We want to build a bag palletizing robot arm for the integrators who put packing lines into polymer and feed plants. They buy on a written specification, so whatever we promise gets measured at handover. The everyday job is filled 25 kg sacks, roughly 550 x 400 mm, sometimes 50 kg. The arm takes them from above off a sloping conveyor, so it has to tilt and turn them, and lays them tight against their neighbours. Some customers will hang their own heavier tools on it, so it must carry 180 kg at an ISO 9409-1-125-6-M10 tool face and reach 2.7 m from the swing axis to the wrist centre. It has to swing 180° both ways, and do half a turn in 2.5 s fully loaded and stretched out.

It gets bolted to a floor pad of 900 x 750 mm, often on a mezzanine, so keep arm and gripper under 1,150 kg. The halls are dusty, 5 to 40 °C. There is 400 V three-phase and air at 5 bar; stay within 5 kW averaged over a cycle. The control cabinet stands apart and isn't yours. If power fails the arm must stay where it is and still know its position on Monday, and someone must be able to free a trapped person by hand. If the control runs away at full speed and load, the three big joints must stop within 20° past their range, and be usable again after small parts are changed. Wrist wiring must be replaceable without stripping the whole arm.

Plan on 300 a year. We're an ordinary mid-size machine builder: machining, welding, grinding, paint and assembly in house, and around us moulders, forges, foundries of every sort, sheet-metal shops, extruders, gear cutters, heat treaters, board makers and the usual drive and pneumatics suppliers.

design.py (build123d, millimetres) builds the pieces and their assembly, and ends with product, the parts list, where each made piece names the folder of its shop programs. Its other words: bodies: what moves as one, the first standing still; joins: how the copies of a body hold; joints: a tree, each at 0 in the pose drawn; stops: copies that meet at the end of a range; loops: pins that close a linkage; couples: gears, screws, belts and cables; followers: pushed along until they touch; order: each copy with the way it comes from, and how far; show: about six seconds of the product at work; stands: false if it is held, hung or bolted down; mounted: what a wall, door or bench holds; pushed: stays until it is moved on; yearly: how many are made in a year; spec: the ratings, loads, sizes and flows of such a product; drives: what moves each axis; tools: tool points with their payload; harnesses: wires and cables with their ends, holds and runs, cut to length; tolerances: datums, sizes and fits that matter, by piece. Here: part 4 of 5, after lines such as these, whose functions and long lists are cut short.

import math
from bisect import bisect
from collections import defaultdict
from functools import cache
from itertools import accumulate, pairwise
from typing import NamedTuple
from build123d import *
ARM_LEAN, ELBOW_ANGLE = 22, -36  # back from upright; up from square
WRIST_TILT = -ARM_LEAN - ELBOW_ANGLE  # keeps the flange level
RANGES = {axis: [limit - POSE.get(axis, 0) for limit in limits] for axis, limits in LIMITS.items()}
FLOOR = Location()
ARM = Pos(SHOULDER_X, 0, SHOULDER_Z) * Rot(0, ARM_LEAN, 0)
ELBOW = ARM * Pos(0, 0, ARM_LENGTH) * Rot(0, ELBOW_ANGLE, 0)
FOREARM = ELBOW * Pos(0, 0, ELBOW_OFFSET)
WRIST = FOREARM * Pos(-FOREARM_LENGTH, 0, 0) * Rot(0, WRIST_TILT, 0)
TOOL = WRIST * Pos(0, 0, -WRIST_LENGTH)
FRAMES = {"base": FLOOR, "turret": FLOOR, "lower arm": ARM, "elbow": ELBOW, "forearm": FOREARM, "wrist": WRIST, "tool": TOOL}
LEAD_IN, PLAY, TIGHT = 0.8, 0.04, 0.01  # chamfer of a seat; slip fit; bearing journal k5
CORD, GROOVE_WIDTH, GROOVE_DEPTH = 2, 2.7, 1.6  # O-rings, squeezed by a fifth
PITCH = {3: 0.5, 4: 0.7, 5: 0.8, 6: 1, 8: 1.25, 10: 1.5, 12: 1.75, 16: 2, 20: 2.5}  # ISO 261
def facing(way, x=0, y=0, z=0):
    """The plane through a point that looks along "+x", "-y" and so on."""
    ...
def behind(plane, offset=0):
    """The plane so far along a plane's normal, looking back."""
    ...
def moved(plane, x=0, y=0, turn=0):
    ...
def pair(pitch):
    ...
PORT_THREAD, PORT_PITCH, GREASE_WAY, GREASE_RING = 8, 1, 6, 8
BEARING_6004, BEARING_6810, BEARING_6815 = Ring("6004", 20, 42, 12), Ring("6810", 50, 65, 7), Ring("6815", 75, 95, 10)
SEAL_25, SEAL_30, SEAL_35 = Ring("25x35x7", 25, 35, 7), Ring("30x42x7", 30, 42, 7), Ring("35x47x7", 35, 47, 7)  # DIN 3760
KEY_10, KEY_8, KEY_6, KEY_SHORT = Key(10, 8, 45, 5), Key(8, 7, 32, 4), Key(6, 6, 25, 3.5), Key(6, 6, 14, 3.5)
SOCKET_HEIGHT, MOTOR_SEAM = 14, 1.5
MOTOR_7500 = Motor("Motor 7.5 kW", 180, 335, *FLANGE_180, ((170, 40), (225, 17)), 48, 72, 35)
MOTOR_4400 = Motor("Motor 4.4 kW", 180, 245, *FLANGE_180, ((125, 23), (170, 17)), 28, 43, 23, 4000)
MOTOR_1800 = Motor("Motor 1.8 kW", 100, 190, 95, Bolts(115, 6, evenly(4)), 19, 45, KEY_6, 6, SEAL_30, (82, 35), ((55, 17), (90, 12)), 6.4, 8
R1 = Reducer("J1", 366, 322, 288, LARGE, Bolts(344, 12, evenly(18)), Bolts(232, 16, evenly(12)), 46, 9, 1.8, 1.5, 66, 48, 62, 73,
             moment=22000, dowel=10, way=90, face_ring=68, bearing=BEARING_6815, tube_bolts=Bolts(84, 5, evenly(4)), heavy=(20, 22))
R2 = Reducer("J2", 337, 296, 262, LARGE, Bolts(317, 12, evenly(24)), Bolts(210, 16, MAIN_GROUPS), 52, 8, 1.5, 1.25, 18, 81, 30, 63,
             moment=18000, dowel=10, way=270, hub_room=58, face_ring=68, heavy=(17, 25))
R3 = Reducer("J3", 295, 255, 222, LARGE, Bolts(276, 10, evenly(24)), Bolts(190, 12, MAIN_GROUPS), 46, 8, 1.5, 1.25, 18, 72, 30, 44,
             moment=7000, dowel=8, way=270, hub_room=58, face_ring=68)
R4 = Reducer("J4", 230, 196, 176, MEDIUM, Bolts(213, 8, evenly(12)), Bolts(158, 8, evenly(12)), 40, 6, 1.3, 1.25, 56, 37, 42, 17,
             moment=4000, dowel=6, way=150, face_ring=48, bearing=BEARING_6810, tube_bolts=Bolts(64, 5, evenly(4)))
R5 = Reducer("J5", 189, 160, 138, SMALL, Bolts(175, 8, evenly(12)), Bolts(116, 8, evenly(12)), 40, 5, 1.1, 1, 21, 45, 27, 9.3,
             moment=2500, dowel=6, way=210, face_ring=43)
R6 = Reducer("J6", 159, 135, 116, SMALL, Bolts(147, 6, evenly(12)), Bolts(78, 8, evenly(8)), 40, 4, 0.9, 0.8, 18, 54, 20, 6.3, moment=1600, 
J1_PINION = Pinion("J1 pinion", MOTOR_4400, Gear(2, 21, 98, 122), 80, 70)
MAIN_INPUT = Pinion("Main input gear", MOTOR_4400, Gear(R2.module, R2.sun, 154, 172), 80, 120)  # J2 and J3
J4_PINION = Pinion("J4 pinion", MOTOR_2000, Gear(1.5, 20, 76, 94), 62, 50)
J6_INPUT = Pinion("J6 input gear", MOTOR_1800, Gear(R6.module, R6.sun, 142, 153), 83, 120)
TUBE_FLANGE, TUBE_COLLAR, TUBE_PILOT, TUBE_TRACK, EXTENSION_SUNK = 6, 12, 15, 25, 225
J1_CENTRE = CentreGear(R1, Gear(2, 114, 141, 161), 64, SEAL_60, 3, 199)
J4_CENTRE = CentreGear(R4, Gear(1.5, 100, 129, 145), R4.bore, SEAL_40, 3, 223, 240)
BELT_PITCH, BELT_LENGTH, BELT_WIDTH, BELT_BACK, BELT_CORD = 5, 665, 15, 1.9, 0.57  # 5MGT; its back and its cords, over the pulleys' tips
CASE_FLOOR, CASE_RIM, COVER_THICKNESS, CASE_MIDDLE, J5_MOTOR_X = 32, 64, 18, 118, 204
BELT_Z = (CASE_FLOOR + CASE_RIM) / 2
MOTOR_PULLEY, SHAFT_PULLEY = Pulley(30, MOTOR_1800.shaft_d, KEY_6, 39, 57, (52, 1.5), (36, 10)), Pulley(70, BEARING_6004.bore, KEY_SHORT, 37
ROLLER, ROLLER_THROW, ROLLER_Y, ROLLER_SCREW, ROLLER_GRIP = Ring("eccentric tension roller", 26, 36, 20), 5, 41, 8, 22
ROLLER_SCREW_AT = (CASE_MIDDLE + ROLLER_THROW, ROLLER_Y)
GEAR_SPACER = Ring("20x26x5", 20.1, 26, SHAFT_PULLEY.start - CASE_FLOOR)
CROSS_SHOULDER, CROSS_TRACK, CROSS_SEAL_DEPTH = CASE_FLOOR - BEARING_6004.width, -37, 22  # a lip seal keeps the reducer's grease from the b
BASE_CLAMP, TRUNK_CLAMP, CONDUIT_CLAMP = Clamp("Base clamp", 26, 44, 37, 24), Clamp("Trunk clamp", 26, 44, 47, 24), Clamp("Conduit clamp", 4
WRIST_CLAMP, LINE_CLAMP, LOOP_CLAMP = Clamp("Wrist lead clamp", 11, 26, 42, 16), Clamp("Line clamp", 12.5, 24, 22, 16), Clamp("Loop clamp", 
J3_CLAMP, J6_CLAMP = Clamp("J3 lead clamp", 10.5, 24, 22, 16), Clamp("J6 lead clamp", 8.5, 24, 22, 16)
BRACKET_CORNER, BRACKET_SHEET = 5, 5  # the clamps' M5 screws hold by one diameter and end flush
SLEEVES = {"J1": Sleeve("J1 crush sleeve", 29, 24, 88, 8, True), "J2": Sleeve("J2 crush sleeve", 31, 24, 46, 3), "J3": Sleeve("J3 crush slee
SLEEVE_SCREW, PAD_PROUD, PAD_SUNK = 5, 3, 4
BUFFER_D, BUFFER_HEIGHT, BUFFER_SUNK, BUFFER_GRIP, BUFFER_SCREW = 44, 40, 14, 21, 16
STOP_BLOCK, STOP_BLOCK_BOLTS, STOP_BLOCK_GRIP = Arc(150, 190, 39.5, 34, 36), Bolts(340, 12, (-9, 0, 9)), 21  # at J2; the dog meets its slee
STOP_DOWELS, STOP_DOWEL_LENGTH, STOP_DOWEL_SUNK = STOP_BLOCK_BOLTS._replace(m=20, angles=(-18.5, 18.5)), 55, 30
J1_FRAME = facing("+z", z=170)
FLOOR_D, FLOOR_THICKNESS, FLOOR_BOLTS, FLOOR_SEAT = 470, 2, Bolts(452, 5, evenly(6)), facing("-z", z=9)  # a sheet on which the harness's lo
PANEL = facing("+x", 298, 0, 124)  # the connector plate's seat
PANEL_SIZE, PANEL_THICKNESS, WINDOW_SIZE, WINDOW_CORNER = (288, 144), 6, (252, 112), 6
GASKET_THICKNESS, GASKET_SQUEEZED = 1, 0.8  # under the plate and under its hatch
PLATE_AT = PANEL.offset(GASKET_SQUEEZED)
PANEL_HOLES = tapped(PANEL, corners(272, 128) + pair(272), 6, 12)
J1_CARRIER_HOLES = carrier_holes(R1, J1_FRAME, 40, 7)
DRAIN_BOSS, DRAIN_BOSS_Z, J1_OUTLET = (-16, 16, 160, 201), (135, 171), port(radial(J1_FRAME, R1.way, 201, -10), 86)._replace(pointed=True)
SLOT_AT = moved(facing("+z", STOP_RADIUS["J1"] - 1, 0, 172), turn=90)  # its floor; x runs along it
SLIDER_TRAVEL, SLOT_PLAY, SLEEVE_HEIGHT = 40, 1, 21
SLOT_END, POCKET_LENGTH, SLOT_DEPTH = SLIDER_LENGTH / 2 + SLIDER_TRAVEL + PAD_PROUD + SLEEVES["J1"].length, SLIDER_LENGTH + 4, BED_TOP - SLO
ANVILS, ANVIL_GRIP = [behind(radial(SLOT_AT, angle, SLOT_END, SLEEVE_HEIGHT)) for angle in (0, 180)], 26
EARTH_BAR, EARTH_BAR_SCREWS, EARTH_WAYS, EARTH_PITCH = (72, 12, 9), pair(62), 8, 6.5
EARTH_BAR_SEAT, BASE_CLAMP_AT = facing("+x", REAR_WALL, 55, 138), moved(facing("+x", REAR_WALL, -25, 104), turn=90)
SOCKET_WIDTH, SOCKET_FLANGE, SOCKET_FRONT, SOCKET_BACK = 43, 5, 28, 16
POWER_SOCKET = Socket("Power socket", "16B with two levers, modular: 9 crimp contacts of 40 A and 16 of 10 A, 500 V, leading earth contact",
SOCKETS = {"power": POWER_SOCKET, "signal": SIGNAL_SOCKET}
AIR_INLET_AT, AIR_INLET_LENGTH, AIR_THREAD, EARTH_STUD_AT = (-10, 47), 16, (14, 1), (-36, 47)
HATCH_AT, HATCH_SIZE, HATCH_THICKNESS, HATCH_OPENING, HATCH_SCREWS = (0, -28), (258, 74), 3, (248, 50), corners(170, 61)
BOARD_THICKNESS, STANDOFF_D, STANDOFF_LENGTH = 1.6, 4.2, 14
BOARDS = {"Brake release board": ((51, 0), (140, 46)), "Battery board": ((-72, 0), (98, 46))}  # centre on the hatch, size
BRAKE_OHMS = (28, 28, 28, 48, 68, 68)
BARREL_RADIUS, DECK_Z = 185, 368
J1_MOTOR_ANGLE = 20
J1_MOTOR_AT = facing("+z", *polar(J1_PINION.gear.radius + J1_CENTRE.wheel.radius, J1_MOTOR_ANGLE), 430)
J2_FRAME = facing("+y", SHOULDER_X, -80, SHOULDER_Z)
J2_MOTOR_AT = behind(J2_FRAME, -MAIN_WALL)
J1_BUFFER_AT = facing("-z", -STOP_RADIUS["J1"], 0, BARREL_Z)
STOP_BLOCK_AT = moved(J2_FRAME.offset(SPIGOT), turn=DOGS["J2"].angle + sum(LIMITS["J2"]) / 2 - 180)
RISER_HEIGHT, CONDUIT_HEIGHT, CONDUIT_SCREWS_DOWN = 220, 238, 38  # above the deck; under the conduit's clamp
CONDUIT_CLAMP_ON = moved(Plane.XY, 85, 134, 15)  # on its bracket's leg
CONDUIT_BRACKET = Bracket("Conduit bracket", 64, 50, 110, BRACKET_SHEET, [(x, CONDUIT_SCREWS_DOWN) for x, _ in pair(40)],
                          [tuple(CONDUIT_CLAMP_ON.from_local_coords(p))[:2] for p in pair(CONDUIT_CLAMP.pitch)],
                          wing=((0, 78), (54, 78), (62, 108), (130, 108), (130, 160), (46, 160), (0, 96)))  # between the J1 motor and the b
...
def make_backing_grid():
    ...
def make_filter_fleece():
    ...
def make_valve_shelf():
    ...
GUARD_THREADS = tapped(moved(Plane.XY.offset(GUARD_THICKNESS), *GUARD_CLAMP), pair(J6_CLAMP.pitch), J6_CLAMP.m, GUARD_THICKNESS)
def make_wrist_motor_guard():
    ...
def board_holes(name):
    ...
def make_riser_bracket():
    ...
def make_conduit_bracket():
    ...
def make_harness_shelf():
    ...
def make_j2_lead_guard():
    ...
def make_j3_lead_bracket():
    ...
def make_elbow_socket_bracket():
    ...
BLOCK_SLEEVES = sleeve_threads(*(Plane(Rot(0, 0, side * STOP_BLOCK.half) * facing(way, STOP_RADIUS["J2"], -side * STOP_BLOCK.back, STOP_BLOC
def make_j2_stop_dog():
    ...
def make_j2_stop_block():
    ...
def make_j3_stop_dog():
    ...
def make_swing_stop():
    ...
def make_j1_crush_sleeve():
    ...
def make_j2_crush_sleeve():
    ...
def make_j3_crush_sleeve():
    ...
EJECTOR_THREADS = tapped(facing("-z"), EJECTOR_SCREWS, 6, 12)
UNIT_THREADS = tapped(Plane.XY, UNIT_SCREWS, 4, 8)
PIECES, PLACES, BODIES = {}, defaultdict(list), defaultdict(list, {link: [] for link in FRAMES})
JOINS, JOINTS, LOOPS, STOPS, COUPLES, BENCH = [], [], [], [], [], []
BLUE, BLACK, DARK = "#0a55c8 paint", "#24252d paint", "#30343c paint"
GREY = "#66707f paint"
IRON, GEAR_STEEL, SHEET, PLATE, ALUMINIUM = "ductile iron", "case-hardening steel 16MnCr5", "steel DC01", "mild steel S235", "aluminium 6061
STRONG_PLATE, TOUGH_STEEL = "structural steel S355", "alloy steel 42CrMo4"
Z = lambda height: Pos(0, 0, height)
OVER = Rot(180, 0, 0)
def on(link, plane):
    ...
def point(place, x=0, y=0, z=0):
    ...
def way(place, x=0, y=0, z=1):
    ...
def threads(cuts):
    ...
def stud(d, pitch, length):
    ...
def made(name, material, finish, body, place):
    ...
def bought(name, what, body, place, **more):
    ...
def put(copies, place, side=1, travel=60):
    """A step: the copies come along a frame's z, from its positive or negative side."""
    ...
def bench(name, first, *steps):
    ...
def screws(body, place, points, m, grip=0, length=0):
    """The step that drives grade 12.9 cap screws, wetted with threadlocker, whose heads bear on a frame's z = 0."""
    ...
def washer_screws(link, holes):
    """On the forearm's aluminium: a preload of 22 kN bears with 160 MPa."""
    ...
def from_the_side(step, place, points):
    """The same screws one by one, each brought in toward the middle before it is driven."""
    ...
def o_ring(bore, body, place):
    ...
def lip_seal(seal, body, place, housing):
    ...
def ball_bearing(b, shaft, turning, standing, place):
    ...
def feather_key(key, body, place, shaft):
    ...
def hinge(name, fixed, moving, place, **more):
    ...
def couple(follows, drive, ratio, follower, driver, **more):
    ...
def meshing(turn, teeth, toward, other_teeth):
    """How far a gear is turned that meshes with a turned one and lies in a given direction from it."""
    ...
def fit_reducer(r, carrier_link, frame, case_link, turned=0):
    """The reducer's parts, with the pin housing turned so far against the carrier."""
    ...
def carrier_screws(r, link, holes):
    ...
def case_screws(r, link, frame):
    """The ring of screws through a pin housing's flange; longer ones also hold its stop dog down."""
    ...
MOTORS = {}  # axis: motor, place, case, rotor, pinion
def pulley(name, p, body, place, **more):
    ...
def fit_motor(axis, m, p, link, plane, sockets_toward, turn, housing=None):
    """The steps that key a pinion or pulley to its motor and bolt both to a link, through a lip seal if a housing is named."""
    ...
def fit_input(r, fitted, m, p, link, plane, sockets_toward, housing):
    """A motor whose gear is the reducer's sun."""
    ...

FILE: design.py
def fit_hollow(c, fitted, frame, carrier_link, case_link, housing, p, motor_at, toward, sockets_toward):
    """Steps for a hollow joint: its cable tube, its centre gear, and its motor, which lies in a given direction."""
    r, at, body = c.reducer, on(carrier_link, frame), f"{c.reducer.name} centre gear"
    tube = made(f"{r.name} cable tube", "steel C45", "steel", carrier_link, at)
    bushes = []
    for mouth, extension in ((at * Z(c.tube_end), c.extension), (at * Z(-TUBE_COLLAR) * OVER, 0)):
        if extension:
            bush = bought(f"{r.name} tube extension", f"nylon tube {c.tube_bore} x 1.5, {extension + EXTENSION_SUNK} long", carrier_link, mouth, material="PA6", finish="black plastic")
        else:
            bush = bought(f"{r.name} tube grommet", f"ribbed grommet for tube {c.tube_seal.bore} x {c.tube_wall}", carrier_link, mouth, material="TPE", finish="black plastic")
        JOINS.append([bush, tube, "press"])
        bushes.append(put(bush, mouth, travel=extension or 60))
    last = [bushes.pop(0)] if c.extension else []
    tube_steps = [put(bench(f"{r.name} tube", tube, *bushes), at, -1, c.tube_end + 10),
                  screws(carrier_link, at * Z(-TUBE_FLANGE) * OVER, r.tube_bolts.points, r.tube_bolts.m, TUBE_FLANGE)]
    gear = made(body, GEAR_STEEL, "steel", body, at * Rot(0, 0, fitted.sun_turn))
    bearings = [put(ball_bearing(r.bearing, gear, body, link, at * Z(z)), at, side) for link, z, side in zip((carrier_link, case_link), c.bearings_at, (-1, 1))]
    gear_step = put(bench(body, gear, *bearings), at, -1, 130)
    seal = put(lip_seal(c.tube_seal, case_link, at * Z(TUBE_SEAL_AT[r.name]) * OVER, housing), at)
    turn = meshing(fitted.sun_turn, c.wheel.teeth, toward, p.gear.teeth)
    motor_steps = fit_motor(r.name, p.motor, p, case_link, behind(motor_at), sockets_toward, -turn, housing)
    ratio = r.crank_teeth / r.sun + 1 / r.pins
    hinge(body, case_link, body, at * Z(c.wheel.start), range=[ratio * r.pins * limit for limit in RANGES[r.name]])
    couple(body, f"{r.name} crank 1", -ratio, gear, fitted.crank, planet=True)
    couple(f"{r.name} motor", body, c.wheel.teeth / p.gear.teeth, MOTORS[r.name][-1], gear)
    return bench(f"{r.name} reducer with tube", fitted.group, *tube_steps), gear_step, [seal, *motor_steps, *last]


TUBE_SEAL_AT = {"J1": DECK_Z - J1_FRAME.origin.Z - 3, "J4": ELBOW_BACK.origin.X - J4_X - 3}


PLATED = {"material": "steel C45", "finish": "zinc steel"}


def nipple(link, hole, frame=None):
    at = (frame or FRAMES[link]) * moved(hole.plane, *hole.points[0]).location
    return put(bought("Grease nipple", "grease nipple DIN 71412 A M8x1", link, at, threads=stud(PORT_THREAD, PORT_PITCH, 6), **PLATED), at)


def outlet(link, hole, frame=None):
    at = (frame or FRAMES[link]) * moved(hole.plane, *hole.points[0]).location
    return put(bought("Grease plug", "taper screw plug DIN 906 M8x1, coated with sealant", link, at, threads=stud(PORT_THREAD, PORT_PITCH, 8), **PLATED), at)


def stop_buffer(link, plane):
    at = on(link, plane)
    return [put(made("Stop buffer", TOUGH_STEEL, "blackened steel", link, at), at), screws(link, at * Z(BUFFER_GRIP), [(0, 0)], BUFFER_SCREW, BUFFER_GRIP + BUFFER_SUNK)]


def fit_sleeve(s, link, at):
    """A crush sleeve with its screw and its pad."""
    sleeve, mouth = made(s.name, PLATE, "zinc steel", link, at), at * Z(s.length)
    pad = bought(f"Stop pad {s.bore}", f"urethane stem bumper for a bore of {s.bore}", link, mouth, material="TPU", finish="black plastic")
    JOINS.append([pad, sleeve, "glue"])
    if s.tapped:
        return [put(bench(sleeve.lower(), sleeve, put(pad, mouth)), FLOOR), screws(link, at * Z(-ANVIL_GRIP) * OVER, [(0, 0)], SLEEVE_SCREW, ANVIL_GRIP)]
    return [put(sleeve, at), screws(link, at * Z(s.floor), [(0, 0)], SLEEVE_SCREW, s.floor), put(pad, mouth)]


def with_sleeves(name, stop, s, link, at, holes):
    return bench(name, stop, *(step for hole in holes for step in fit_sleeve(s, link, at * hole.plane.location)))


def fit_swing_stop():
    at, s = SLOT_AT.location, SLEEVES["J1"]
    slider = made("Swing stop", TOUGH_STEEL, "blackened steel", "swing stop", at)
    JOINTS.append({"name": "swing stop", "type": "slide", "on": "base", "moves": "swing stop", "at": point(at), "axis": way(at, 1, 0, 0), "range": [-SLIDER_TRAVEL, SLIDER_TRAVEL]})
    steps = [{"put": [slider], "path": [[(SLOT_END - POCKET_LENGTH / 2) * v for v in way(at, 1, 0, 0)], [0, 0, SLOT_DEPTH + 4], [150, 0, 0]]}]
    for side, anvil in zip((1, -1), ANVILS):
        steps += fit_sleeve(s, "base", anvil.location)
        pad = f"Stop pad {s.bore}"
        STOPS.append({"joint": "swing stop", "at": side * SLIDER_TRAVEL, "between": [slider, f"{pad}-{len(PLACES[pad])}"]})
    return steps


def fit_stop_block():
    at = STOP_BLOCK_AT.location
    stop = with_sleeves("stop block", made("J2 stop block", TOUGH_STEEL, "blackened steel", "turret", at), SLEEVES["J2"], "turret", at, BLOCK_SLEEVES)
    return [dowels(STOP_DOWELS.m, STOP_DOWEL_LENGTH, "turret", at * Z(-STOP_DOWEL_SUNK), STOP_DOWELS.points, TURRET, hardened=True), put(stop, at, travel=160),
            screws("turret", at * Z(STOP_BLOCK_GRIP), STOP_BLOCK_BOLTS.points, STOP_BLOCK_BOLTS.m, STOP_BLOCK_GRIP)]


def fit_balancer():
    """It comes without gas, so its rod is drawn out by hand to meet the second pin. Then it is charged through its valve, with the arm at the dead centre,
    and it is let down there before a pin is drawn. Its eyes stand 409 to 625 apart, the stops' strokes included, of the 404 to 652 that it allows."""
    middle = Z(EYE_PLAY + BALANCER_EYE.width / 2)
    horn, crank = (on("turret", HORN_AT) * middle).position, (on("lower arm", CRANK_AT) * middle).position
    barrel_at, rod_at = (Plane(a, x_dir=Vector(0, 1, 0).cross(b - a), z_dir=b - a).location for a, b in ((horn, crank), (crank, horn)))
    what = "pulling nitrogen balancer cylinder, bore 50, rod 25, stroke 248, with needle bearings in its eyes and a charging valve; delivered empty, 22 to 30 kN when charged to 150 bar"
    unit = [bought("Balancer cylinder", what, "balancer", barrel_at, material="steel C45", finish=BLACK, grams=11000),
            bought("Balancer rod", what, "balancer rod", rod_at, material="steel C45", finish="chrome", grams=2300)]
    hinge("balancer", "turret", "balancer", on("turret", HORN_AT) * middle)
    JOINTS.append({"name": "balancer rod", "type": "slide", "on": "balancer", "moves": "balancer rod", "at": point(barrel_at, z=CYLINDER[2]), "axis": way(barrel_at)})
    LOOPS.append({"between": ["balancer rod", "lower arm"], "at": list(crank), "axis": [0, 1, 0]})
    steps = [put(unit, HORN_AT.location, travel=120)]
    for link, plane in (("turret", HORN_AT), ("lower arm", CRANK_AT)):
        at = on(link, plane)
        steps += [put(made("Balancer pin", GEAR_STEEL, "steel", link, at), at, travel=90), screws(link, at * Z(PIN_STEPS[-1][2]), [(0, 0)], PIN_SCREW, length=PIN_SCREW_LENGTH)]
    return steps


def dowels(d, length, link, place, points, seat, hardened=False):
    what, look = (f"hardened dowel pin ISO 8734 {d} m6 x {length}, set with retaining compound", {"material": "bearing steel 100Cr6", "finish": "steel"}) if hardened else (f"ISO2338 {d}x{length}", {})
    pins = [bought(f"Dowel {d}x{length}", what, link, place * Pos(*p), **look) for p in points]
    JOINS.extend([pin, seat, "press"] for pin in pins)
    return put(pins, place)


def diamond_pin(d, length, link, place, at, seat, centre=(0, 0)):
    """It clocks a piece about the centre of a spigot or a round dowel, and is pressed in with its lands square to the line from there."""
    turn = math.degrees(math.atan2(at[1] - centre[1], at[0] - centre[0]))
    what = f"hardened diamond locating pin {d} x {length}, shank m6, head {PLAY} under size"
    pin = bought(f"Diamond pin {d}x{length}", what, link, place * Pos(*at) * Rot(0, 0, turn), material="bearing steel 100Cr6", finish="steel")
    JOINS.append([pin, seat, "press"])
    return put(pin, place)


def fit_bracket(b, link, plane, finish=BLACK, material=STRONG_PLATE):
    at = on(link, plane)
    return [put(made(b.name, material, finish, link, at), at), screws(link, at * Z(b.thickness), b.foot_holes, b.m, b.thickness)]


def on_leg(link, plane, x=0, z=0, turn=0):
    """A place on the outer face of a bracket's leg."""
    return on(link, plane) * moved(Plane.XZ, x, z, turn).location


INSIDE = Z(-BRACKET_SHEET) * Rot(0, 180, 0)  # from there to its inner face
HOLDS = {}


def fit_clamp(hold, c, link, at, engages=10):
    clamp = bought(c.name, f"split cable clamp, bore {c.bore}", link, at, material="PA6", finish="black plastic")
    HOLDS[hold] = {"by": clamp, "at": point(at, z=c.height / 2), "along": way(at, 0, 1, 0)}
    return [put(clamp, at), screws(link, at * Z(c.grip), pair(c.pitch), c.m, length=c.grip + engages)]


# ---------------------------------------------------------------- links and axes

BASE = made("Base", "cast iron", BLACK, "base", FLOOR)
TURRET = made("Turret", IRON, BLUE, "turret", FLOOR)
LOWER_ARM = made("Lower arm", IRON, BLUE, "lower arm", ARM)
ELBOW_HOUSING = made("Elbow housing", IRON, BLUE, "elbow", ELBOW)
FOREARM_TUBE = made("Forearm", "aluminium A356", BLUE, "forearm", FOREARM)
WRIST_HOUSING = made("Wrist housing", IRON, BLUE, "wrist", WRIST)
TOOL_FLANGE = made("Tool flange", "steel C45", BLUE, "tool", TOOL)

J1, J2, J3 = on("base", J1_FRAME), on("turret", J2_FRAME), on("elbow", J3_FRAME)
J4, J5, J6 = on("forearm", J4_FRAME), on("forearm", J5_FRAME), on("wrist", J6_FRAME)
AXES = [J1, ARM * facing("+y").location, ELBOW * facing("+y").location, J4, WRIST * facing("-y").location, J6]
for (axis_name, travel), links, axis_place in zip(RANGES.items(), pairwise(FRAMES), AXES):
    hinge(axis_name, *links, axis_place, range=travel)

F1 = fit_reducer(R1, "base", J1_FRAME, "turret")
F2 = fit_reducer(R2, "turret", J2_FRAME, "lower arm", ARM_LEAN)
F3 = fit_reducer(R3, "elbow", J3_FRAME, "lower arm", -ELBOW_ANGLE)
F4 = fit_reducer(R4, "forearm", J4_FRAME, "elbow")
F5 = fit_reducer(R5, "forearm", J5_FRAME, "wrist", -WRIST_TILT)
F6 = fit_reducer(R6, "wrist", J6_FRAME, "tool")


def build_turret():
    reducer, gear, motor = fit_hollow(J1_CENTRE, F1, J1_FRAME, "base", "turret", TURRET, J1_PINION, J1_MOTOR_AT, J1_MOTOR_ANGLE, 90)
    unit = bench("turret", TURRET, gear, put(reducer, J1, -1, 130), *case_screws(R1, "turret", J1_FRAME), *stop_buffer("turret", J1_BUFFER_AT))
    under = FLOOR_SEAT.location
    floor = [put(made("Base floor", SHEET, "zinc steel", "base", under), under), screws("base", under * Z(FLOOR_THICKNESS), FLOOR_BOLTS.points, FLOOR_BOLTS.m, length=10)]
    return [{"put": [bench("base and turret", unit, put(BASE, J1, -1, 100), carrier_screws(R1, "base", J1_CARRIER_HOLES), *floor)]}, *fit_swing_stop(),
            *motor, nipple("turret", J1_INLET), outlet("turret", J1_VENT), outlet("base", J1_OUTLET), outlet("turret", J2_OUTLET), *fit_stop_block(),
            *fit_bracket(RISER_BRACKET, "turret", RISER_BRACKET_AT), *fit_bracket(CONDUIT_BRACKET, "turret", CONDUIT_BRACKET_AT), *fit_bracket(LEAD_GUARD, "turret", LEAD_GUARD_AT),
            *fit_clamp("riser", TRUNK_CLAMP, "turret", on_leg("turret", RISER_BRACKET_AT, z=RISER_HEIGHT), BRACKET_SHEET),
            *fit_clamp("turret", CONDUIT_CLAMP, "turret", on_leg("turret", CONDUIT_BRACKET_AT) * CONDUIT_CLAMP_ON.location, BRACKET_SHEET),
            *fit_clamp("J2 fork", LOOP_CLAMP, "turret", on_leg("turret", LEAD_GUARD_AT, *LEAD_GUARD_CLAMP, 90), BRACKET_SHEET)]


def build_lower_arm():
    covers = []
    for window in ARM_WINDOWS:
        at = on("lower arm", window)
        covers += [put(made("Arm cover", SHEET, BLUE, "lower arm", at), at), screws("lower arm", at * Z(ARM_COVER_THICKNESS), ARM_COVER_BOLTS.points, 6, ARM_COVER_THICKNESS)]
    unit = bench("lower arm", LOWER_ARM, put(F2.group, J2, -1), *case_screws(R2, "lower arm", J2_CASE_FRAME), put(F3.group, J3, -1), *case_screws(R3, "lower arm", J3_CASE_FRAME),
                 *covers, *(nipple("lower arm", hole) for hole in ARM_INLETS), *fit_clamp("arm", CONDUIT_CLAMP, "lower arm", on("lower arm", ARM_CLAMP_AT)))
    return [put(unit, J2, travel=300), carrier_screws(R2, "turret", J2_CARRIER_HOLES), *fit_input(R2, F2, MOTOR_7500, MAIN_INPUT, "turret", J2_MOTOR_AT, 90, TURRET), *fit_balancer()]


def air_union(link, at):
    return bought("Air inlet", "push-in bulkhead union for 8 mm hose, M14x1", link, at, material="brass C360", finish="nickel", threads=stud(*AIR_THREAD, AIR_INLET_LENGTH))


COUPLED = {}  # use: copy, place


def build_harness_shelf():
    bracket_at = Plane(SHELF_AT.location * moved(Plane.XZ, *SHELF_SOCKETS).location)
    steps = [*fit_bracket(SHELF, "elbow", SHELF_AT), *fit_bracket(SOCKET_BRACKET, "elbow", bracket_at, GREY)]
    for use, c in COUPLINGS.items():
        at = on_leg("elbow", bracket_at, *c.at) * (INSIDE if c.rearward else Location())
        copy = air_union("elbow", at) if use == "air" else bought(f"Panel socket M{c.size}", f"screw-in panel socket M{c.size}, IP67", "elbow", at,
                                                                  material="brass C360", finish="nickel", grams=2 * c.size, threads=stud(*c.thread, COUPLING_BACK))
        COUPLED[use] = copy, at
        steps.append(put(copy, at))
    return [*steps, *fit_clamp("elbow", CONDUIT_CLAMP, "elbow", on_leg("elbow", SHELF_AT, *SHELF_CONDUIT_CLAMP, 90), BRACKET_SHEET),
            *fit_clamp("roll", WRIST_CLAMP, "elbow", on_leg("elbow", SHELF_AT, *SHELF_WRIST_CLAMP), BRACKET_SHEET)]

def build_elbow():
    reducer, gear, motor = fit_hollow(J4_CENTRE, F4, J4_FRAME, "forearm", "elbow", ELBOW_HOUSING, J4_PINION, J4_MOTOR_AT, 0, 90)
    ring = [put(made(ROLL_RING.name, "steel C45", BLUE, "forearm", J4), J4, -1), outlet("forearm", J4_OUTLET, J4),
            diamond_pin(R4.dowel, 2 * R4.dowel, "forearm", J4 * ROLL_DOWEL.plane.location * Z(-ROLL_DOWEL.depth), *ROLL_DOWEL.points, f"{ROLL_RING.name}-1"),
            screws("forearm", J4 * J4_CARRIER_HOLES.plane.location, J4_CARRIER_HOLES.points, R4.carrier_bolts.m, -J4_CARRIER_HOLES.plane.origin.Z)]
    unit = bench("elbow", ELBOW_HOUSING, gear, put(reducer, J4, -1, 200), *case_screws(R4, "elbow", J4_CASE_FRAME), *ring, *motor, nipple("elbow", J4_INLET), outlet("elbow", J3_OUTLET),
                 *(step for at in J3_BUFFERS_AT for step in stop_buffer("elbow", at)), *build_harness_shelf(), *fit_clamp("lines", LINE_CLAMP, "elbow", on("elbow", LINE_CLAMP_AT)),
                 *fit_bracket(TAIL_BRACKET, "elbow", TAIL_BRACKET_AT, GREY), *fit_clamp("J3 fork", J3_CLAMP, "elbow", on_leg("elbow", TAIL_BRACKET_AT, *TAIL_CLAMP, 90) * INSIDE, BRACKET_SHEET))
    return [put(unit, J3, -1, 400), carrier_screws(R3, "elbow", J3_CARRIER_HOLES), *fit_input(R3, F3, MOTOR_4400, MAIN_INPUT, "elbow", J3_MOTOR_AT, 0, ELBOW_HOUSING)]


def fit_belt_drive(case):
    """The lip seal, the cross shaft with its pulley between two spacers and two bearings, the motor, the belt and its roller."""
    body, place = "J5 cross shaft", case * Rot(0, 0, -F5.sun_turn)
    shaft, wheel = made("Cross shaft", GEAR_STEEL, "steel", body, place), pulley("J5 shaft pulley", SHAFT_PULLEY, body, place)
    JOINS.append([wheel, shaft, "press"])
    hinge(body, "forearm", body, place * Z(BELT_Z))
    steps = [feather_key(KEY_SHORT, body, place * GEAR_KEYSEAT.location, shaft), put(wheel, place)]
    for side, spacer_z, bearing_z in ((-1, CASE_FLOOR, CROSS_SHOULDER), (1, SHAFT_PULLEY.end, CASE_RIM)):
        spacer = bought("Gear spacer", f"spacer sleeve {GEAR_SPACER.name}", body, place * Z(spacer_z), material="steel C45", finish="steel")
        bearing = ball_bearing(BEARING_6004, shaft, body, "forearm", place * Z(bearing_z))
        steps = [*steps, put(spacer, place), put(bearing, place)] if side > 0 else [put(bearing, place, travel=80), put(spacer, place), *steps]
    seal = lip_seal(SEAL_25, "forearm", case * Z(CASE_FLOOR - CROSS_SEAL_DEPTH + SEAL_25.width) * OVER, FOREARM_TUBE)
    motor = fit_motor("J5", MOTOR_1800, MOTOR_PULLEY, "forearm", behind(J5_MOTOR_AT), -90, 0)
    belt = bought("J5 belt", f"toothed belt {BELT_LENGTH}-5MGT-{BELT_WIDTH}", "forearm", case * Z(BELT_Z), material="rubber NBR", finish="black rubber")
    what, look, roller_at = f"{ROLLER.name} {ROLLER.outside} x {ROLLER.width}, sealed", {"material": "bearing steel 100Cr6", "finish": "steel"}, case * Pos(CASE_MIDDLE, ROLLER_Y)
    hub, roller = bought("Roller hub", what, "forearm", roller_at * Z(CASE_FLOOR), **look), bought("Tension roller", what, "J5 roller", roller_at * Z(BELT_Z), **look)
    hinge("J5 roller", "forearm", "J5 roller", roller_at * Z(BELT_Z))
    couple(body, "J5 crank 1", R5.crank_teeth / R5.sun, shaft, F5.crank)
    COUPLES.append({"follows": "J5 motor", "drive": body, "between": [MOTORS["J5"][-1], wheel], "belt": belt})
    COUPLES.append({"follows": "J5 roller", "drive": body, "between": [roller, wheel], "belt": belt, "crossed": True})
    return [put(seal, case), put(bench(body, shaft, *steps), case, travel=140), *motor, {"put": [belt], "in_place": "wound"},
            put([hub, roller], case), screws("forearm", case * Z(CASE_FLOOR + ROLLER_GRIP), [ROLLER_SCREW_AT], ROLLER_SCREW, length=40)]


def build_forearm():
    case = on("forearm", CHEEK)
    flange = bench("flange", TOOL_FLANGE, put(F6.group, J6, -1), *case_screws(R6, "tool", J6_CASE_FRAME), outlet("tool", J6_OUTLET))
    guard_at = on("wrist", GUARD_AT)
    wrist = bench("wrist", WRIST_HOUSING, put(F5.group, J5, -1), *case_screws(R5, "wrist", J5_CASE_FRAME), put(flange, J6), carrier_screws(R6, "wrist", J6_CARRIER_HOLES),
                  *fit_input(R6, F6, MOTOR_1800, J6_INPUT, "wrist", J6_MOTOR_AT, 180, WRIST_HOUSING), nipple("wrist", J6_INLET), outlet("wrist", J5_OUTLET),
                  put(made("Wrist motor guard", STRONG_PLATE, DARK, "wrist", guard_at), guard_at), screws("wrist", guard_at * Z(GUARD_THICKNESS), GUARD_HOLES.points, 6, GUARD_THICKNESS),
                  *fit_clamp("wrist", J6_CLAMP, "wrist", guard_at * GUARD_THREADS.plane.location, GUARD_THICKNESS))
    cover = bench("gear case cover", made("Gear case cover", ALUMINIUM, BLUE, "forearm", case),
                  put(bought("Cover seal", "O-ring 242 x 2", "forearm", case * Z(CASE_RIM + GROOVE_DEPTH - CORD / 2), material="rubber NBR", finish="black rubber"), case, -1))
    plug = bought("Blanking plug", "blanking plug M32x1.5", "forearm", case * moved(ROLLER_HATCH.plane, *ROLLER_SCREW_AT).location,
                  material="PA6", finish="black plastic", threads=stud(GLAND_THREAD, GLAND_PITCH, 9))
    plate_at, gland_at = on("forearm", GLAND_PLATE_AT), on("forearm", GLAND_AT)
    gasket, plate = made("Gland gasket", "rubber NBR", "black rubber", "forearm", on("forearm", HAND_HOLE_AT)), made("Gland plate", "aluminium 5052-H32", BLUE, "forearm", plate_at)
    gland = bought("Cable gland", "split cable gland M32x1.5, for leads with their plugs on", "forearm", gland_at, material="PA6", finish="black plastic", threads=stud(GLAND_THREAD, GLAND_PITCH, 9))
    HOLDS["gland"] = {"by": gland, "at": point(gland_at, z=4), "along": way(gland_at)}
    band_at = on("forearm", BAND_AT)
    band = bought("Band clamp", f"band clamp {BAND.name} with a cable eye", "forearm", band_at, material="PA6", finish="black plastic")
    JOINS.append([band, FOREARM_TUBE, "clamp"])
    HOLDS["band"] = {"by": band, "at": point(band_at * BAND_EYE), "along": way(band_at * BAND_EYE)}
    pins_at, (round_at, diamond_at) = case * Z(CASE_RIM - 10), COVER_DOWELS
    unit = bench("forearm", FOREARM_TUBE, put(wrist, J5, travel=100), washer_screws("forearm", J5_CARRIER_HOLES), *fit_belt_drive(case),
                 dowels(COVER_DOWEL, 16, "forearm", pins_at, [round_at], FOREARM_TUBE), diamond_pin(COVER_DOWEL, 16, "forearm", pins_at, diamond_at, FOREARM_TUBE, round_at), put(cover, case),
                 screws("forearm", case * COVER_HOLES.plane.location, COVER_SCREWS, COVER_SCREW, COVER_GRIP), put(plug, case), nipple("forearm", J5_INLET),
                 {"put": [band], "in_place": "opened"},
                 *fit_clamp("loop", LOOP_CLAMP, "forearm", on("forearm", LOOP_CLAMP_AT)), *fit_clamp("cheek", LINE_CLAMP, "forearm", on("forearm", CHEEK_CLAMP_AT)))
    return [put(unit, J4, -1), *from_the_side(washer_screws("forearm", ROLL_HOLES), on("forearm", ROLL_HOLES.plane), ROLL_HOLES.points),
            put(gasket, plate_at), put(plate, plate_at), put(gland, gland_at),
            screws("forearm", plate_at * Z(GLAND_PLATE_THICKNESS), GLAND_PLATE_BOLTS.points, GLAND_PLATE_BOLTS.m, length=16)]


EJECTOR_AT = TOOL * Pos(0, EJECTOR_Y, SHELL_TOP)
UNDER_SHELF = TOOL * Z(-PLATE_THICKNESS - VALVE_SHELF_THICKNESS)


def build_gripper():
    up = lambda name, material, finish, z, side=-1: put(made(name, material, finish, "tool", TOOL * Z(z)), TOOL, side, 90)
    below = lambda z, points, m, grip=0, length=0: screws("tool", TOOL * Z(z) * OVER, points, m, grip, length)
    unit = lambda name, what, finish, grams, at, holes: bought(name, what, "tool", at, material=ALUMINIUM, finish=finish, grams=grams, threads=threads([holes]))
    ceiling, grid_z = SHELL_TOP - SHELL_ROOF, GRID_TOP - GRID_THICKNESS

    def rings(name, what, points, z):
        return put([bought(name, what, "tool", TOOL * Pos(*p, z), material="stainless steel 304", finish="stainless steel") for p in points], TOOL, -1, 90)

    def through_roof(points, m):
        seal = BONDED_SEALS[m]  # its rubber lip is drawn as part of its steel ring
        return [rings(f"Bonded washer {seal.name}", f"bonded sealing washer {seal.name}", points, ceiling - seal.width),
                below(ceiling - seal.width, [(x, -y) for x, y in points], m, SHELL_ROOF + seal.width)]

    ejector = unit("Ejector", "multi-stage vacuum ejector, 350 l/min, 670 mbar at 5 bar", "#d5d5e0 paint", 900, EJECTOR_AT, EJECTOR_THREADS)
    valve = unit("Air valve", "3/2 solenoid valve 24 V 2 W, open without current", "#27396e plastic", 220, UNDER_SHELF * Pos(*VALVE_AT), UNIT_THREADS)
    switch = unit("Vacuum switch", "vacuum switch 24 V PNP", "#8c2338 plastic", 60, UNDER_SHELF * Pos(*SWITCH_AT), UNIT_THREADS)
    shelf = bench("valve shelf", made("Valve shelf", "aluminium 5052-H32", "aluminium", "tool", UNDER_SHELF), put([valve, switch], TOOL, -1),
                  *(screws("tool", TOOL * Pos(*at, -PLATE_THICKNESS), UNIT_SCREWS, 4, VALVE_SHELF_THICKNESS) for at in (VALVE_AT, SWITCH_AT)))
    pillars = [made("Gripper post", ALUMINIUM, "aluminium", "tool", TOOL * Pos(*p, SHELL_TOP)) for p in POSTS]
    head = bench("suction head", made("Suction shell", ALUMINIUM, "aluminium", "tool", TOOL), put(pillars, TOOL), *through_roof(POSTS, POST_SCREW),
                 put(bench("ejector", ejector, put(o_ring(SUCTION_PORT + 5, "tool", EJECTOR_AT * Z(GROOVE_DEPTH - CORD / 2)), TOOL, -1)), TOOL),
                 *through_roof([(x, EJECTOR_Y) for x, _ in EJECTOR_SCREWS], 6),
                 up("Suction skirt", "rubber NBR", "#262b42 rubber", 0), rings("Ring sleeve", f"spacer sleeve {RING_SLEEVE.name}", RING_SCREWS, RING_TOP),
                 up("Skirt ring", ALUMINIUM, "aluminium", GRID_TOP), rings("Grid spacer", f"spacer sleeve {GRID_SPACER.name}", GRID_POSTS, GRID_TOP + REBATE_DEPTH),
                 up("Backing grid", "stainless steel 304", "stainless steel", GRID_TOP + FILTER_SLEEVE.width), rings("Filter sleeve", f"spacer sleeve {FILTER_SLEEVE.name}", GRID_POSTS, GRID_TOP),
                 up("Filter fleece", "felt", "white felt", GRID_TOP - (FILTER_THICKNESS - FILTER_SLEEVE.width) / 2), up("Support grid", "stainless steel 304", "stainless steel", grid_z),
                 below(grid_z, RING_SCREWS, 5, SKIRT_TOP - grid_z), below(grid_z, GRID_POSTS, 6, length=55),
                 *fit_clamp("gripper", LOOP_CLAMP, "tool", on("tool", GRIPPER_CLAMP_AT)))
    return [diamond_pin(TOOL_DOWEL, 24, "tool", TOOL * Z(12) * OVER, TOOL_DOWEL_AT, TOOL_FLANGE), up("Gripper plate", ALUMINIUM, "aluminium", 0),
            below(-PLATE_THICKNESS, TOOL_BOLTS.points, TOOL_BOLTS.m, PLATE_THICKNESS), put(shelf, TOOL, -1),
            below(-PLATE_THICKNESS - VALVE_SHELF_THICKNESS, VALVE_SHELF_SCREWS, 6, VALVE_SHELF_THICKNESS),
            *fit_bracket(SIDE_GUARD, "tool", SIDE_GUARD_AT, "aluminium", "aluminium 5052-H32"),
            put(head, TOOL, -1, 200), *from_the_side(screws("tool", TOOL, POSTS, POST_SCREW, length=30), TOOL, POSTS)]


# The brake release board faces the hatch, so that its buttons reach through; the battery board faces into the base.
BOARD_PLACES = {"Brake release board": Z(HATCH_THICKNESS - STANDOFF_LENGTH - BOARD_THICKNESS), "Battery board": Z(HATCH_THICKNESS - STANDOFF_LENGTH) * OVER}


def build_hatch():
    at = PLATE_AT.location * Pos(*HATCH_AT, PANEL_THICKNESS + GASKET_SQUEEZED)
    hatch, front = made("Board hatch", SHEET, "zinc steel", "base", at), at * Z(HATCH_THICKNESS)
    membrane = made("Hatch membrane", "silicone", "black rubber", "base", at * Z(-GASKET_THICKNESS))
    JOINS.append([membrane, hatch, "glue"])
    steps = [put(membrane, at, -1)]
    for name, (centre, _) in BOARDS.items():
        pillars = [bought("Standoff", f"STANDOFF M3x{STANDOFF_LENGTH}", "base", front * Pos(*centre) * Pos(*p) * OVER) for p in board_holes(name)]
        JOINS.extend([pillar, hatch, "press"] for pillar in pillars)
        steps = [put(pillars, at), *steps, put(made(name, "FR4", "green plastic", "base", at * Pos(*centre) * BOARD_PLACES[name]), at, -1),
                 screws("base", front * Pos(*centre, -STANDOFF_LENGTH - BOARD_THICKNESS) * OVER, board_holes(name), 3, length=8)]
    return [put(bench("hatch", hatch, *steps), at, travel=80), screws("base", front, HATCH_SCREWS, 4, HATCH_THICKNESS)]


EARTH_BAR_AT = EARTH_BAR_SEAT.location


def build_connector_plate():
    at, front = PLATE_AT.location, PLATE_AT.location * Z(PANEL_THICKNESS)
    plate, steps = made("Connector plate", PLATE, "zinc steel", "base", at), []
    for s in SOCKETS.values():
        socket = bought(s.name, f"heavy-duty bulkhead connector size {s.kind}", "base", front * Pos(*s.at), material="aluminium A380", finish="grey paint", grams=260)
        steps += [put(socket, at), screws("base", front * Pos(*s.at, SOCKET_FLANGE), s.screws, 4, SOCKET_FLANGE)]
    inlet = air_union("base", front * Pos(*AIR_INLET_AT))
    earth = bought("Earth screw", "earth screw M6x8 with a captive toothed lock washer", "base", at * Pos(*EARTH_STUD_AT, -1) * OVER,
                   material="steel C45", finish="zinc steel", threads=stud(6, PITCH[6], 7))
    bar = bought("Earth bar", f"brass earth bar, {EARTH_WAYS} screw terminals to 10 mm2", "base", EARTH_BAR_AT, material="brass C360", finish="brass")
    return [put(made("Plate gasket", "rubber NBR", "black rubber", "base", PANEL.location), at),
            put(bar, EARTH_BAR_AT, travel=150), screws("base", EARTH_BAR_AT * Z(EARTH_BAR[2]), EARTH_BAR_SCREWS, 5, EARTH_BAR[2]), *fit_clamp("base", BASE_CLAMP, "base", BASE_CLAMP_AT.location),
            put(bench("connector plate", plate, *steps, put(inlet, at), put(earth, at, -1)), at), screws("base", front, PANEL_HOLES.points, 6, PANEL_THICKNESS)]


SACK = bought("Sack", "25 kg sack of polymer granules", "tool", TOOL * Z(SKIRT_TOP - SKIRT_HEIGHT), material="LDPE", finish="#dcd7dc plastic", grams=25000, prop=True)
ORDER = [*build_turret(), *build_lower_arm(), *build_elbow(), *build_forearm(), *build_gripper(), *build_connector_plate(), *build_hatch(), put(SACK, TOOL, -1)]

# ================================================================ wiring
# The controller stands in a cabinet of its own, with the six drives and the two-channel stop circuit, which cuts the drives and opens the brake output on its DC side.
# Rails, at the base's connectors:
#   motor phases, 400 V, from each axis's drive, Power socket 1 to 18: J1 and J3 17.8 A on 4 mm2, J2 34.4 A on 10 mm2, J4 6.8 A, J5 and J6 6.1 A on 1 mm2
#     (rated currents; J2 holds the stretched arm with 17 A, and the reducers' peak torques take 1.3 to 2.4 times the rated, for a second)
#   protective earth, the Power socket's leading contact: to the earth bar, and from there to each motor and to the earth screw of the connector plate
#   24 V, 3.8 A, Power socket 19 to 22: the supply for release by hand, live only while the cabinet's key switch is turned, and the brake output;
#     the brake release board gives each brake its pair, 0.9 A at most. In a power cut the release pack's plug takes the place of the cabinet's
#   5 V, 0.15 A each, and RS-485, Signal socket 1 to 30: one screened cable from each drive's feedback input to its encoder, with its screen on every fifth pin;
#     the supply pair has more copper than the others, in a thin wall of PTFE, and is no thicker
#   3.6 V, 0.2 mA, from the battery board: the third pair in each encoder's cable
#   24 V, 0.2 A, Signal socket 31 to 35: the controller's output for the air valve, and its input from the vacuum switch
#   air, 5 bar, from the air inlet: an 8 mm hose to the valve, and on to the ejector
# The arm's harness ends in sockets behind the elbow. Its base end goes down the J1 tube with bare contacts, which then snap into the inserts.
# The wrist's and the gripper's harnesses plug in behind the elbow, so that each is changed by itself. The wrist's is drawn backward with a cord,
# from the forearm's hand hole through the J4 tube: its tails there differ by more than a plug's length, so each plug passes the 31 mm bore with only leads beside it, 27 in all.

SECTIONS = {"J1": 4, "J2": 10, "J3": 4, "J4": 1, "J5": 1, "J6": 1}  # mm2 of the phases and the earth wire
ENCODER_SUPPLY = 0.25  # mm2 of the brown and white pair
MARKED = "a numbered sleeve, and the length of the branch"
PLUG_EXITS = {"J1": ("turret", -1, 0, 0), "J2": ("turret", 1, 0, 0), "J3": ("elbow", 0, 0, 1), "J4": ("elbow", 0, 1, 0), "J5": ("forearm", 1, 0, 0), "J6": ("wrist", 0, -1, 0)}


def end(copy, by, place, **more):
    return {"on": copy, "by": by, "at": point(place), "out": way(place), **more}


def led(link, *points):
    return [point(FRAMES[link], *p) for p in points]


def breakout(link, at, along):
    return {"at": point(FRAMES[link], *at), "along": way(FRAMES[link], *along)}


def covered(cover, *via):
    return {"via": list(via), "cover": cover}


def behind_panel(at, depth):
    return PLATE_AT.location * Pos(*at, PANEL_THICKNESS - depth) * OVER


def coupling(use, by):
    """The ends behind and in front of a socket on the elbow."""
    copy, at = COUPLED[use]
    if by == "fitting":
        return end(copy, by, at * Z(-AIR_INLET_LENGTH) * OVER), end(copy, by, at * Z(AIR_INLET_LENGTH))
    return (end(f"{SOCKET_BRACKET.name}-1", by, at * Z(-COUPLING_BACK) * OVER, drawn=copy, keyed=MARKED), end(copy, by, at * Z(COUPLING_FRONT), keyed=MARKED))


EARTH_WIRE, EARTH_TERMINALS = "10 mm2 green-yellow flex PTFE 600 V", EARTH_BAR_AT * facing("+y", 0, EARTH_BAR[1] / 2, EARTH_BAR[2] / 2).location
VALVE_PORTS = {use: UNDER_SHELF * Pos(*VALVE_AT) * plane.location for use, plane in VALVE_TAPS.items()}
SWITCH_PORTS = {use: UNDER_SHELF * Pos(*SWITCH_AT) * plane.location for use, plane in SWITCH_TAPS.items()}
ARM_HARNESS, WRIST_HARNESS, TOOL_HARNESS = ({"name": name, "after": step, "ends": {}, "wires": [], "cables": []}
                                            for name, step in (("Arm", "Base clamp-1"), ("Wrist", "Gland gasket-1"), ("Gripper", "@connector plate")))
ARM_HARNESS["ends"] |= {
    **{key: end("Connector plate-1", f"heavy-duty {pins}", behind_panel(SOCKETS[key].at, SOCKET_BACK), drawn=f"{SOCKETS[key].name}-1", amps=amps, fitted_in_place=True)
       for key, pins, amps in (("power", 25, 40), ("signal", 42, 10))},
    "leading earth": end("Power socket-1", "ferrule", behind_panel(POWER_SOCKET.at, SOCKET_BACK) * Pos(5 - POWER_SOCKET.cutout[0] / 2, 8)),
    "earth bar": end("Earth bar-1", "ferrule", EARTH_TERMINALS, row=way(EARTH_BAR_AT, -1, 0, 0), pitch=EARTH_PITCH),
    "jackets": {"by": "strip", **breakout("base", (214, 72, 100), (-0.5, -1, 0))},
    "air": end("Air inlet-2", "fitting", behind_panel(AIR_INLET_AT, AIR_INLET_LENGTH)),
    "release": {"board": "Brake release board-1", "ref": "J1"},
    "brakes": {"board": "Brake release board-1", "ref": "J2"},
    "battery": {"board": "Battery board-1", "ref": "J1"},
}
ARM_HARNESS["wires"] += [["PE", "leading earth.1", "earth bar.1", EARTH_WIRE],
                         *([net, f"power.{18 + pin}", f"release.{pin}", f"0.75 mm2 {colour} flex PTFE 600 V", amps]
                           for pin, (net, colour, amps) in enumerate((("+24V", "red", 3.8), ("RELEASE", "orange", 3.8), ("GND", "blue", 1.9), ("GND", "blue", 1.9)), 1))]


def wire_gripper():
    for use, by in (("air", "fitting"), ("tool", "M12 5")):
        ARM_HARNESS["ends"][f"{use} socket"], TOOL_HARNESS["ends"][f"{use} plug"] = coupling(use, by)
    TOOL_HARNESS["ends"] |= {"valve": end("Air valve-1", "fitting", VALVE_PORTS["inlet"]), "coil": end("Air valve-1", "M8 3", VALVE_PORTS["coil"]),
                             "switch": end("Vacuum switch-1", "M8 4", SWITCH_PORTS["signal"])}
    air = {"kind": "black PU hose 8x5.5", "d": 8}
    cores = [["VALVE", "1", "1", "brown", 0.1], ["TOOL 0V", "2", "3", "blue", 0.1], ["TOOL 24V", "3", "1", "brown", 0.1], ["TOOL 0V", "4", "3", "blue", 0.1], ["VACUUM", "5", "4", "black", 0.01]]
    trunk = [[net, str(30 + int(pin)), pin, colour, amps] for (net, pin, *_, amps), colour in zip(cores, ("brown", "white", "blue", "black", "grey"))]
    ARM_HARNESS["cables"] += [air | {"from": "air", "to": "air socket"}, {"kind": "5x0.14 robot cable", "d": 4.4, "from": "signal", "to": "tool socket", "cores": trunk}]
    TOOL_HARNESS["cables"] += [air | {"from": "air plug", "to": "valve"}, {"kind": "2x0.25 robot cable", "d": 3.6, "from": "tool plug", "to": "coil", "cores": cores[:2]},
                               {"kind": "3x0.25 robot cable", "d": 3.8, "from": "tool plug", "to": "switch", "cores": cores[2:]}]

def wire_motor(k, axis):
    """Motor plugs have the 5 + PE insert: 1 U, 2 V, the leading earth in the third place, 4 and 5 the brake, 6 W."""
    motor, at, case, *_ = MOTORS[axis]
    link, *toward = PLUG_EXITS[axis]
    parted = f"{axis} motor" in COUPLINGS
    for use, pins, (distance, size) in zip(("motor", "encoder"), (6, 8), motor.sockets):
        name, mouth = f"{axis} {use}", at * facing("+x", motor.side / 2 + SOCKET_HEIGHT, 0, -distance).location
        (WRIST_HARNESS if parted else ARM_HARNESS)["ends"][name] = end(case, f"M{size} {pins}", mouth, exit=way(FRAMES[link], *toward), keyed=MARKED)
        if parted:
            ARM_HARNESS["ends"][f"{name} socket"], WRIST_HARNESS["ends"][f"{name} plug"] = coupling(name, f"M{size} {pins}")
    section, brake_amps, first = f"{SECTIONS[axis]} mm2", round(24 / BRAKE_OHMS[k - 1], 2), 3 * k - 2
    leads = [(f"U{k}", f"power.{first}", section, "brown", motor.amps), (f"V{k}", f"power.{first + 1}", section, "black", motor.amps),
             ("PE", f"earth bar.{k + 1}", section, "green-yellow"), (f"BRAKE{k}", f"brakes.{k}", "AWG20", "orange", brake_amps),
             ("GND", f"brakes.{k + 6}", "AWG20", "blue", brake_amps), (f"W{k}", f"power.{first + 2}", section, "grey", motor.amps)]
    for pin, (net, source, size, colour, *amps) in enumerate(leads, 1):
        kind = f"{size} {colour} flex PTFE 600 V"
        ARM_HARNESS["wires"].append([net, source, f"{axis} motor{' socket' * parted}.{pin}", kind, *amps])
        if parted:
            WRIST_HARNESS["wires"].append([net, f"{axis} motor plug.{pin}", f"{axis} motor.{pin}", kind, *amps])
    feedback = (("5V", "brown", 0.15), ("0V", "white", 0.15), ("A", "green", 0.02), ("B", "yellow", 0.02), ("SCREEN", "grey", 0))
    cores = [(f"E{k} {net}", f"signal.{5 * k - 5 + n}", colour, amps) for n, (net, colour, amps) in enumerate(feedback, 1)]
    cores += [("VBAT", f"battery.{2 * k - 1}", "red", 0.001), ("GND", f"battery.{2 * k}", "black", 0.001)]
    cable, before = {"kind": f"4x0.14 + 2x{ENCODER_SUPPLY} screened robot cable for 360 degrees a metre, twisted pairs, with a drain wire", "d": 5}, len(cores) * (k - 1)
    ARM_HARNESS["wires"] += [[net, source, f"jackets.{before + n}", f"AWG26 {colour} flex PTFE", amps] for n, (net, source, colour, amps) in enumerate(cores, 1)]
    cores[:2] = [(net, source, f"{colour} {ENCODER_SUPPLY} mm2", amps) for net, source, colour, amps in cores[:2]]
    ARM_HARNESS["cables"].append(cable | {"from": "jackets", "to": f"{axis} encoder{' socket' * parted}",
                                          "cores": [[net, str(before + n), str(n), colour, amps] for n, (net, _, colour, amps) in enumerate(cores, 1)]})
    if parted:
        WRIST_HARNESS["cables"].append(cable | {"from": f"{axis} encoder plug", "to": f"{axis} encoder",
                                                "cores": [[net, str(n), str(n), colour, amps] for n, (net, _, colour, amps) in enumerate(cores, 1)]})


wire_gripper()
for number, axis_name in enumerate(SECTIONS, 1):
    wire_motor(number, axis_name)

HOLDS |= {"J1 fork": breakout("turret", (35, -100, 595), (1, -0.3, -0.5)), "J4 fork": breakout("elbow", (100, 30, 330), (-0.3, -1, 0.3)),
          "J5 fork": breakout("forearm", (-938, 42, 138), (-1, 0.3, 0)), "J6 fork": breakout("wrist", (-80, -100, 0), (-0.4, 1, 0.4)),
          "tool fork": breakout("elbow", (-18, 88, 305), (-0.4, -0.6, 1))}
TAILS = {"J1": (95, 90), "J2": (150, 200), "J3": (95, 110), "J4": (125, 120), "J5": (110, 115), "J6": (90, 105)}  # from the fork to each plug
COUPLING_LEADS = {"J5 motor": (300, 160), "J6 motor": (290, 225), "air": (140, 115), "J5 encoder": (320, 290), "J6 encoder": (315, 345), "tool": (150, 65)}  # to the socket, from the plug
WRIST_LOOPS = {"J5 motor": [(238, 42, 236), (258, 12, 231)], "J6 motor": [(255, 72, 236), (280, 18, 231)], "J5 encoder": [(270, 52, 275), (292, 10, 238)], "J6 encoder": [(285, 82, 272), (312, 18, 238)]}


def tails(*axes):
    return [covered("sleeve", f"{axis} fork", length, f"{axis} {use}") for axis in axes for use, length in zip(("motor", "encoder"), TAILS[axis])]


ARM_HARNESS["runs"] = [
    # The leads let the connector plate come off by 60, and the hatch by 100
    covered("ties", "power", 270, [250, -30, 100], [225, 30, 104], "base"), ["signal", 145, [255, 100, 70], "jackets", 105, "base"], ["air", 175, [235, 40, 70], "base"],
    ["earth bar", 100, "base"], ["leading earth", 215, [235, 20, 80], "earth bar"],
    covered("ties", "release", 260, [205, -85, 140], "power"), covered("ties", "brakes", 330, [235, -60, 140], [220, 40, 135], "base"), covered("ties", "battery", 265, [215, 110, 135], "jackets"),
    # J1's leads lie loose, none but the hose thicker than 5: half a turn on the base's floor, which winds in and out, and 500 up the axis, where each twists by itself
    ["base", 1130, *led("base", (140, -105, 75), (25, -160, 35), (-100, -115, 28), (-120, -25, 28), (-50, 12, 30), (14, -4, 100), (0, 0, 370)), "riser"],
    covered("sleeve", "riser", 175, *led("turret", (0, -35, 645)), "J1 fork"),
    covered("conduit 17", "riser", 445, *led("turret", (-4, -50, 655), (-10, -125, 600), (-62, -210, 525)), "J2 fork"),
    covered("white sleeve", "riser", 235, *led("turret", (28, 34, 645), (62, 100, 645)), "turret"),
    covered("white conduit 36", "turret", 1540, *led("turret", (65, 310, 640), (165, 420, 720), (285, 430, 900), (300, 340, 1130), (180, 245, 1310)), "arm"),
    covered("conduit 36", "arm", 920, *led("lower arm", (-12, 245, 1010), (-20, 340, 1200), (10, 330, 1420)), "elbow"),
    covered("sleeve", "elbow", 465, *led("elbow", (228, 30, 285), (230, -30, 280), (218, -115, 220)), "J3 fork"),
    covered("sleeve", "elbow", 190, "J4 fork"), *tails("J1", "J2", "J3", "J4"),
    *(covered("sleeve", "elbow", length, *led("elbow", (150, 85, 295), (60, 60, 312)) * COUPLINGS[use].rearward, f"{use} socket") for use, (length, _) in COUPLING_LEADS.items()),
]
WRIST_HARNESS["runs"] = [
    *(covered("sleeve", f"{use} plug", COUPLING_LEADS[use][1], *led("elbow", *points), "roll") for use, points in WRIST_LOOPS.items()),
    # The wrist's leads lie loose for 1,090 along the J4 axis: 330 degrees a metre at the ends of the range, on wires of 2 and cables of 5 that bear 360
    ["roll", 1210, *led("forearm", (150, 0, 0), (-280, 0, 0), (-720, 0, 0), (-870, 5, 3)), "gland"],
    covered("sleeve", "gland", 62, "J5 fork"),
    # The J6 leads arch over the wrist, for J5's whole range
    covered("sleeve", "J5 fork", 490, *led("forearm", (-985, 0, 135), (-1060, -95, 115), (-1160, -110, 100)), "wrist"),
    covered("sleeve", "wrist", 150, *led("wrist", (-20, -105, -35), (-55, -120, -25)), "J6 fork"), *tails("J5", "J6"),
]
# The gripper's hose and two cables run outside, over the forearm and round the wrist
TOOL_HARNESS["runs"] = [
    *([f"{use} plug", COUPLING_LEADS[use][1], "tool fork"] for use in ("air", "tool")), ["tool fork", 250, *led("elbow", (-42, 10, 358), (-90, -40, 365)), "lines"],
    covered("grey sleeve", "lines", 800, *led("forearm", (-220, 150, 135), (-270, 320, 110), (-360, 300, 95), (-400, 100, 90)), "band", 668, "cheek"),
    ["cheek", 87, "loop"],
    covered("white conduit 17", "loop", 1280, *led("wrist", (-95, 350, 70), (-215, 550, -30), (-260, 605, -170), (-235, 505, -320), (-155, 300, -378)), "gripper"),
    ["gripper", 270, *led("tool", (-22, 70, -120), (-40, 22, -65)), "valve"], ["gripper", 220, *led("tool", (-28, 70, -130), (-45, 22, -80)), "coil"],
    ["gripper", 295, *led("tool", (-16, 60, -125), (-30, -15, -60)), "switch"],
]


def with_holds(harness):
    passed = [stop for run in harness["runs"] for stop in (run["via"] if isinstance(run, dict) else run)]
    return harness | {"holds": {name: hold for name, hold in HOLDS.items() if name in passed}}


def hose(name, size, d, first, second, length, *points):
    return {"name": name, "ends": {"a": first, "b": second}, "runs": [["a", length, *led("tool", *points), "b"]],
            "cables": [{"kind": f"white PU hose {size}", "d": d, "from": "a", "to": "b"}]}


HARNESSES = [
    *map(with_holds, (ARM_HARNESS, WRIST_HARNESS, TOOL_HARNESS)),
    {"name": "Frame earth", "after": "Earth bar-1", "runs": [["bar", 200, "frame"]], "wires": [["PE", "bar.1", "frame.1", EARTH_WIRE]],
     "ends": {"bar": end("Earth bar-1", "ferrule", EARTH_TERMINALS * Pos(-EARTH_PITCH * (EARTH_WAYS - 1) / 2, 0)),
              "frame": {"on": "Earth screw-1", "by": "ring M6", "at": point(PLATE_AT.location, *EARTH_STUD_AT), "out": [0, 1, 0], "row": [-1, 0, 0]}}},
    hose("Ejector feed", "8x5.5", 8, end("Air valve-1", "fitting", VALVE_PORTS["outlet"]),
         end("Ejector-1", "fitting", EJECTOR_AT * Pos(EJECTOR_INLET_X, 0, EJECTOR_SIZE[2] + FITTING_LENGTH)), 215, (-45, 0, -36), (-26, -65, -42)),
    hose("Vacuum line", "6x4", 6, end("Vacuum switch-1", "fitting", SWITCH_PORTS["vacuum"]),
         end("Ejector-1", "fitting", EJECTOR_AT * facing("-x", -EJECTOR_SIZE[0] / 2 - FITTING_LENGTH, 0, GAUGE_PORT_Z).location), 175, (-160, -60, -135)),
]

# ================================================================ the assembly

if __name__ == "__main__":
    placed = lambda name, piece: [place * piece for place in PLACES[name]]
    assembly = Compound(children=[
        *placed("Base", make_base()),  # Base
        *placed("Turret", make_turret()),  # Turret
        *placed("Lower arm", make_lower_arm()),  # Lower arm
        *placed("Elbow housing", make_elbow_housing()),  # Elbow housing
        *placed("Forearm", make_forearm()),  # Forearm
        *placed("Wrist housing", make_wrist_housing()),  # Wrist housing
        *placed("Tool flange", make_tool_flange()),  # Tool flange
        *placed("J1 cable tube", make_j1_cable_tube()),  # J1 cable tube
        *placed("J1 centre gear", make_j1_centre_gear()),  # J1 centre gear
        *placed("J1 pinion", make_j1_pinion()),  # J1 pinion
        *placed("Swing stop", make_swing_stop()),  # Swing stop
        *placed("Stop buffer", make_stop_buffer()),  # Stop buffer
        *placed("J1 crush sleeve", make_j1_crush_sleeve()),  # J1 crush sleeve
        *placed("J2 crush sleeve", make_j2_crush_sleeve()),  # J2 crush sleeve
        *placed("J3 crush sleeve", make_j3_crush_sleeve()),  # J3 crush sleeve
        *placed("J2 stop block", make_j2_stop_block()),  # J2 stop block
        *placed("Riser bracket", make_riser_bracket()),  # Riser bracket
        *placed("Conduit bracket", make_conduit_bracket()),  # Conduit bracket
        *placed("J2 lead guard", make_j2_lead_guard()),  # J2 lead guard
        *placed("Balancer pin", make_balancer_pin()),  # Balancer pin
        *placed("Arm cover", make_arm_cover()),  # Arm cover
        *placed("J2 stop dog", make_j2_stop_dog()),  # J2 stop dog
        *placed("J3 stop dog", make_j3_stop_dog()),  # J3 stop dog
        *placed("Main input gear", make_main_input_gear()),  # Main input gear
        *placed("J4 cable tube", make_j4_cable_tube()),  # J4 cable tube
        *placed("J4 centre gear", make_j4_centre_gear()),  # J4 centre gear
        *placed("J4 pinion", make_j4_pinion()),  # J4 pinion
        *placed("Harness shelf", make_harness_shelf()),  # Harness shelf
        *placed("Elbow socket bracket", make_elbow_socket_bracket()),  # Elbow socket bracket
        *placed("J3 lead bracket", make_j3_lead_bracket()),  # J3 lead bracket
        *placed("J4 output ring", make_j4_output_ring()),  # J4 output ring
        *placed("J6 input gear", make_j6_input_gear()),  # J6 input gear
        *placed("Wrist motor guard", make_wrist_motor_guard()),  # Wrist motor guard
        *placed("Cross shaft", make_cross_shaft()),  # Cross shaft
        *placed("Gland plate", make_gland_plate()),  # Gland plate
        *placed("Gland gasket", make_gland_gasket()),  # Gland gasket
        *placed("Gear case cover", make_gear_case_cover()),  # Gear case cover
        *placed("Valve shelf", make_valve_shelf()),  # Valve shelf
        *placed("Gripper post", make_gripper_post()),  # Gripper post
        *placed("Suction shell", make_suction_shell()),  # Suction shell
        *placed("Suction skirt", make_suction_skirt()),  # Suction skirt
        *placed("Skirt ring", make_skirt_ring()),  # Skirt ring
        *placed("Filter fleece", make_filter_fleece()),  # Filter fleece
        *placed("Support grid", make_support_grid()),  # Support grid
        *placed("Backing grid", make_backing_grid()),  # Backing grid
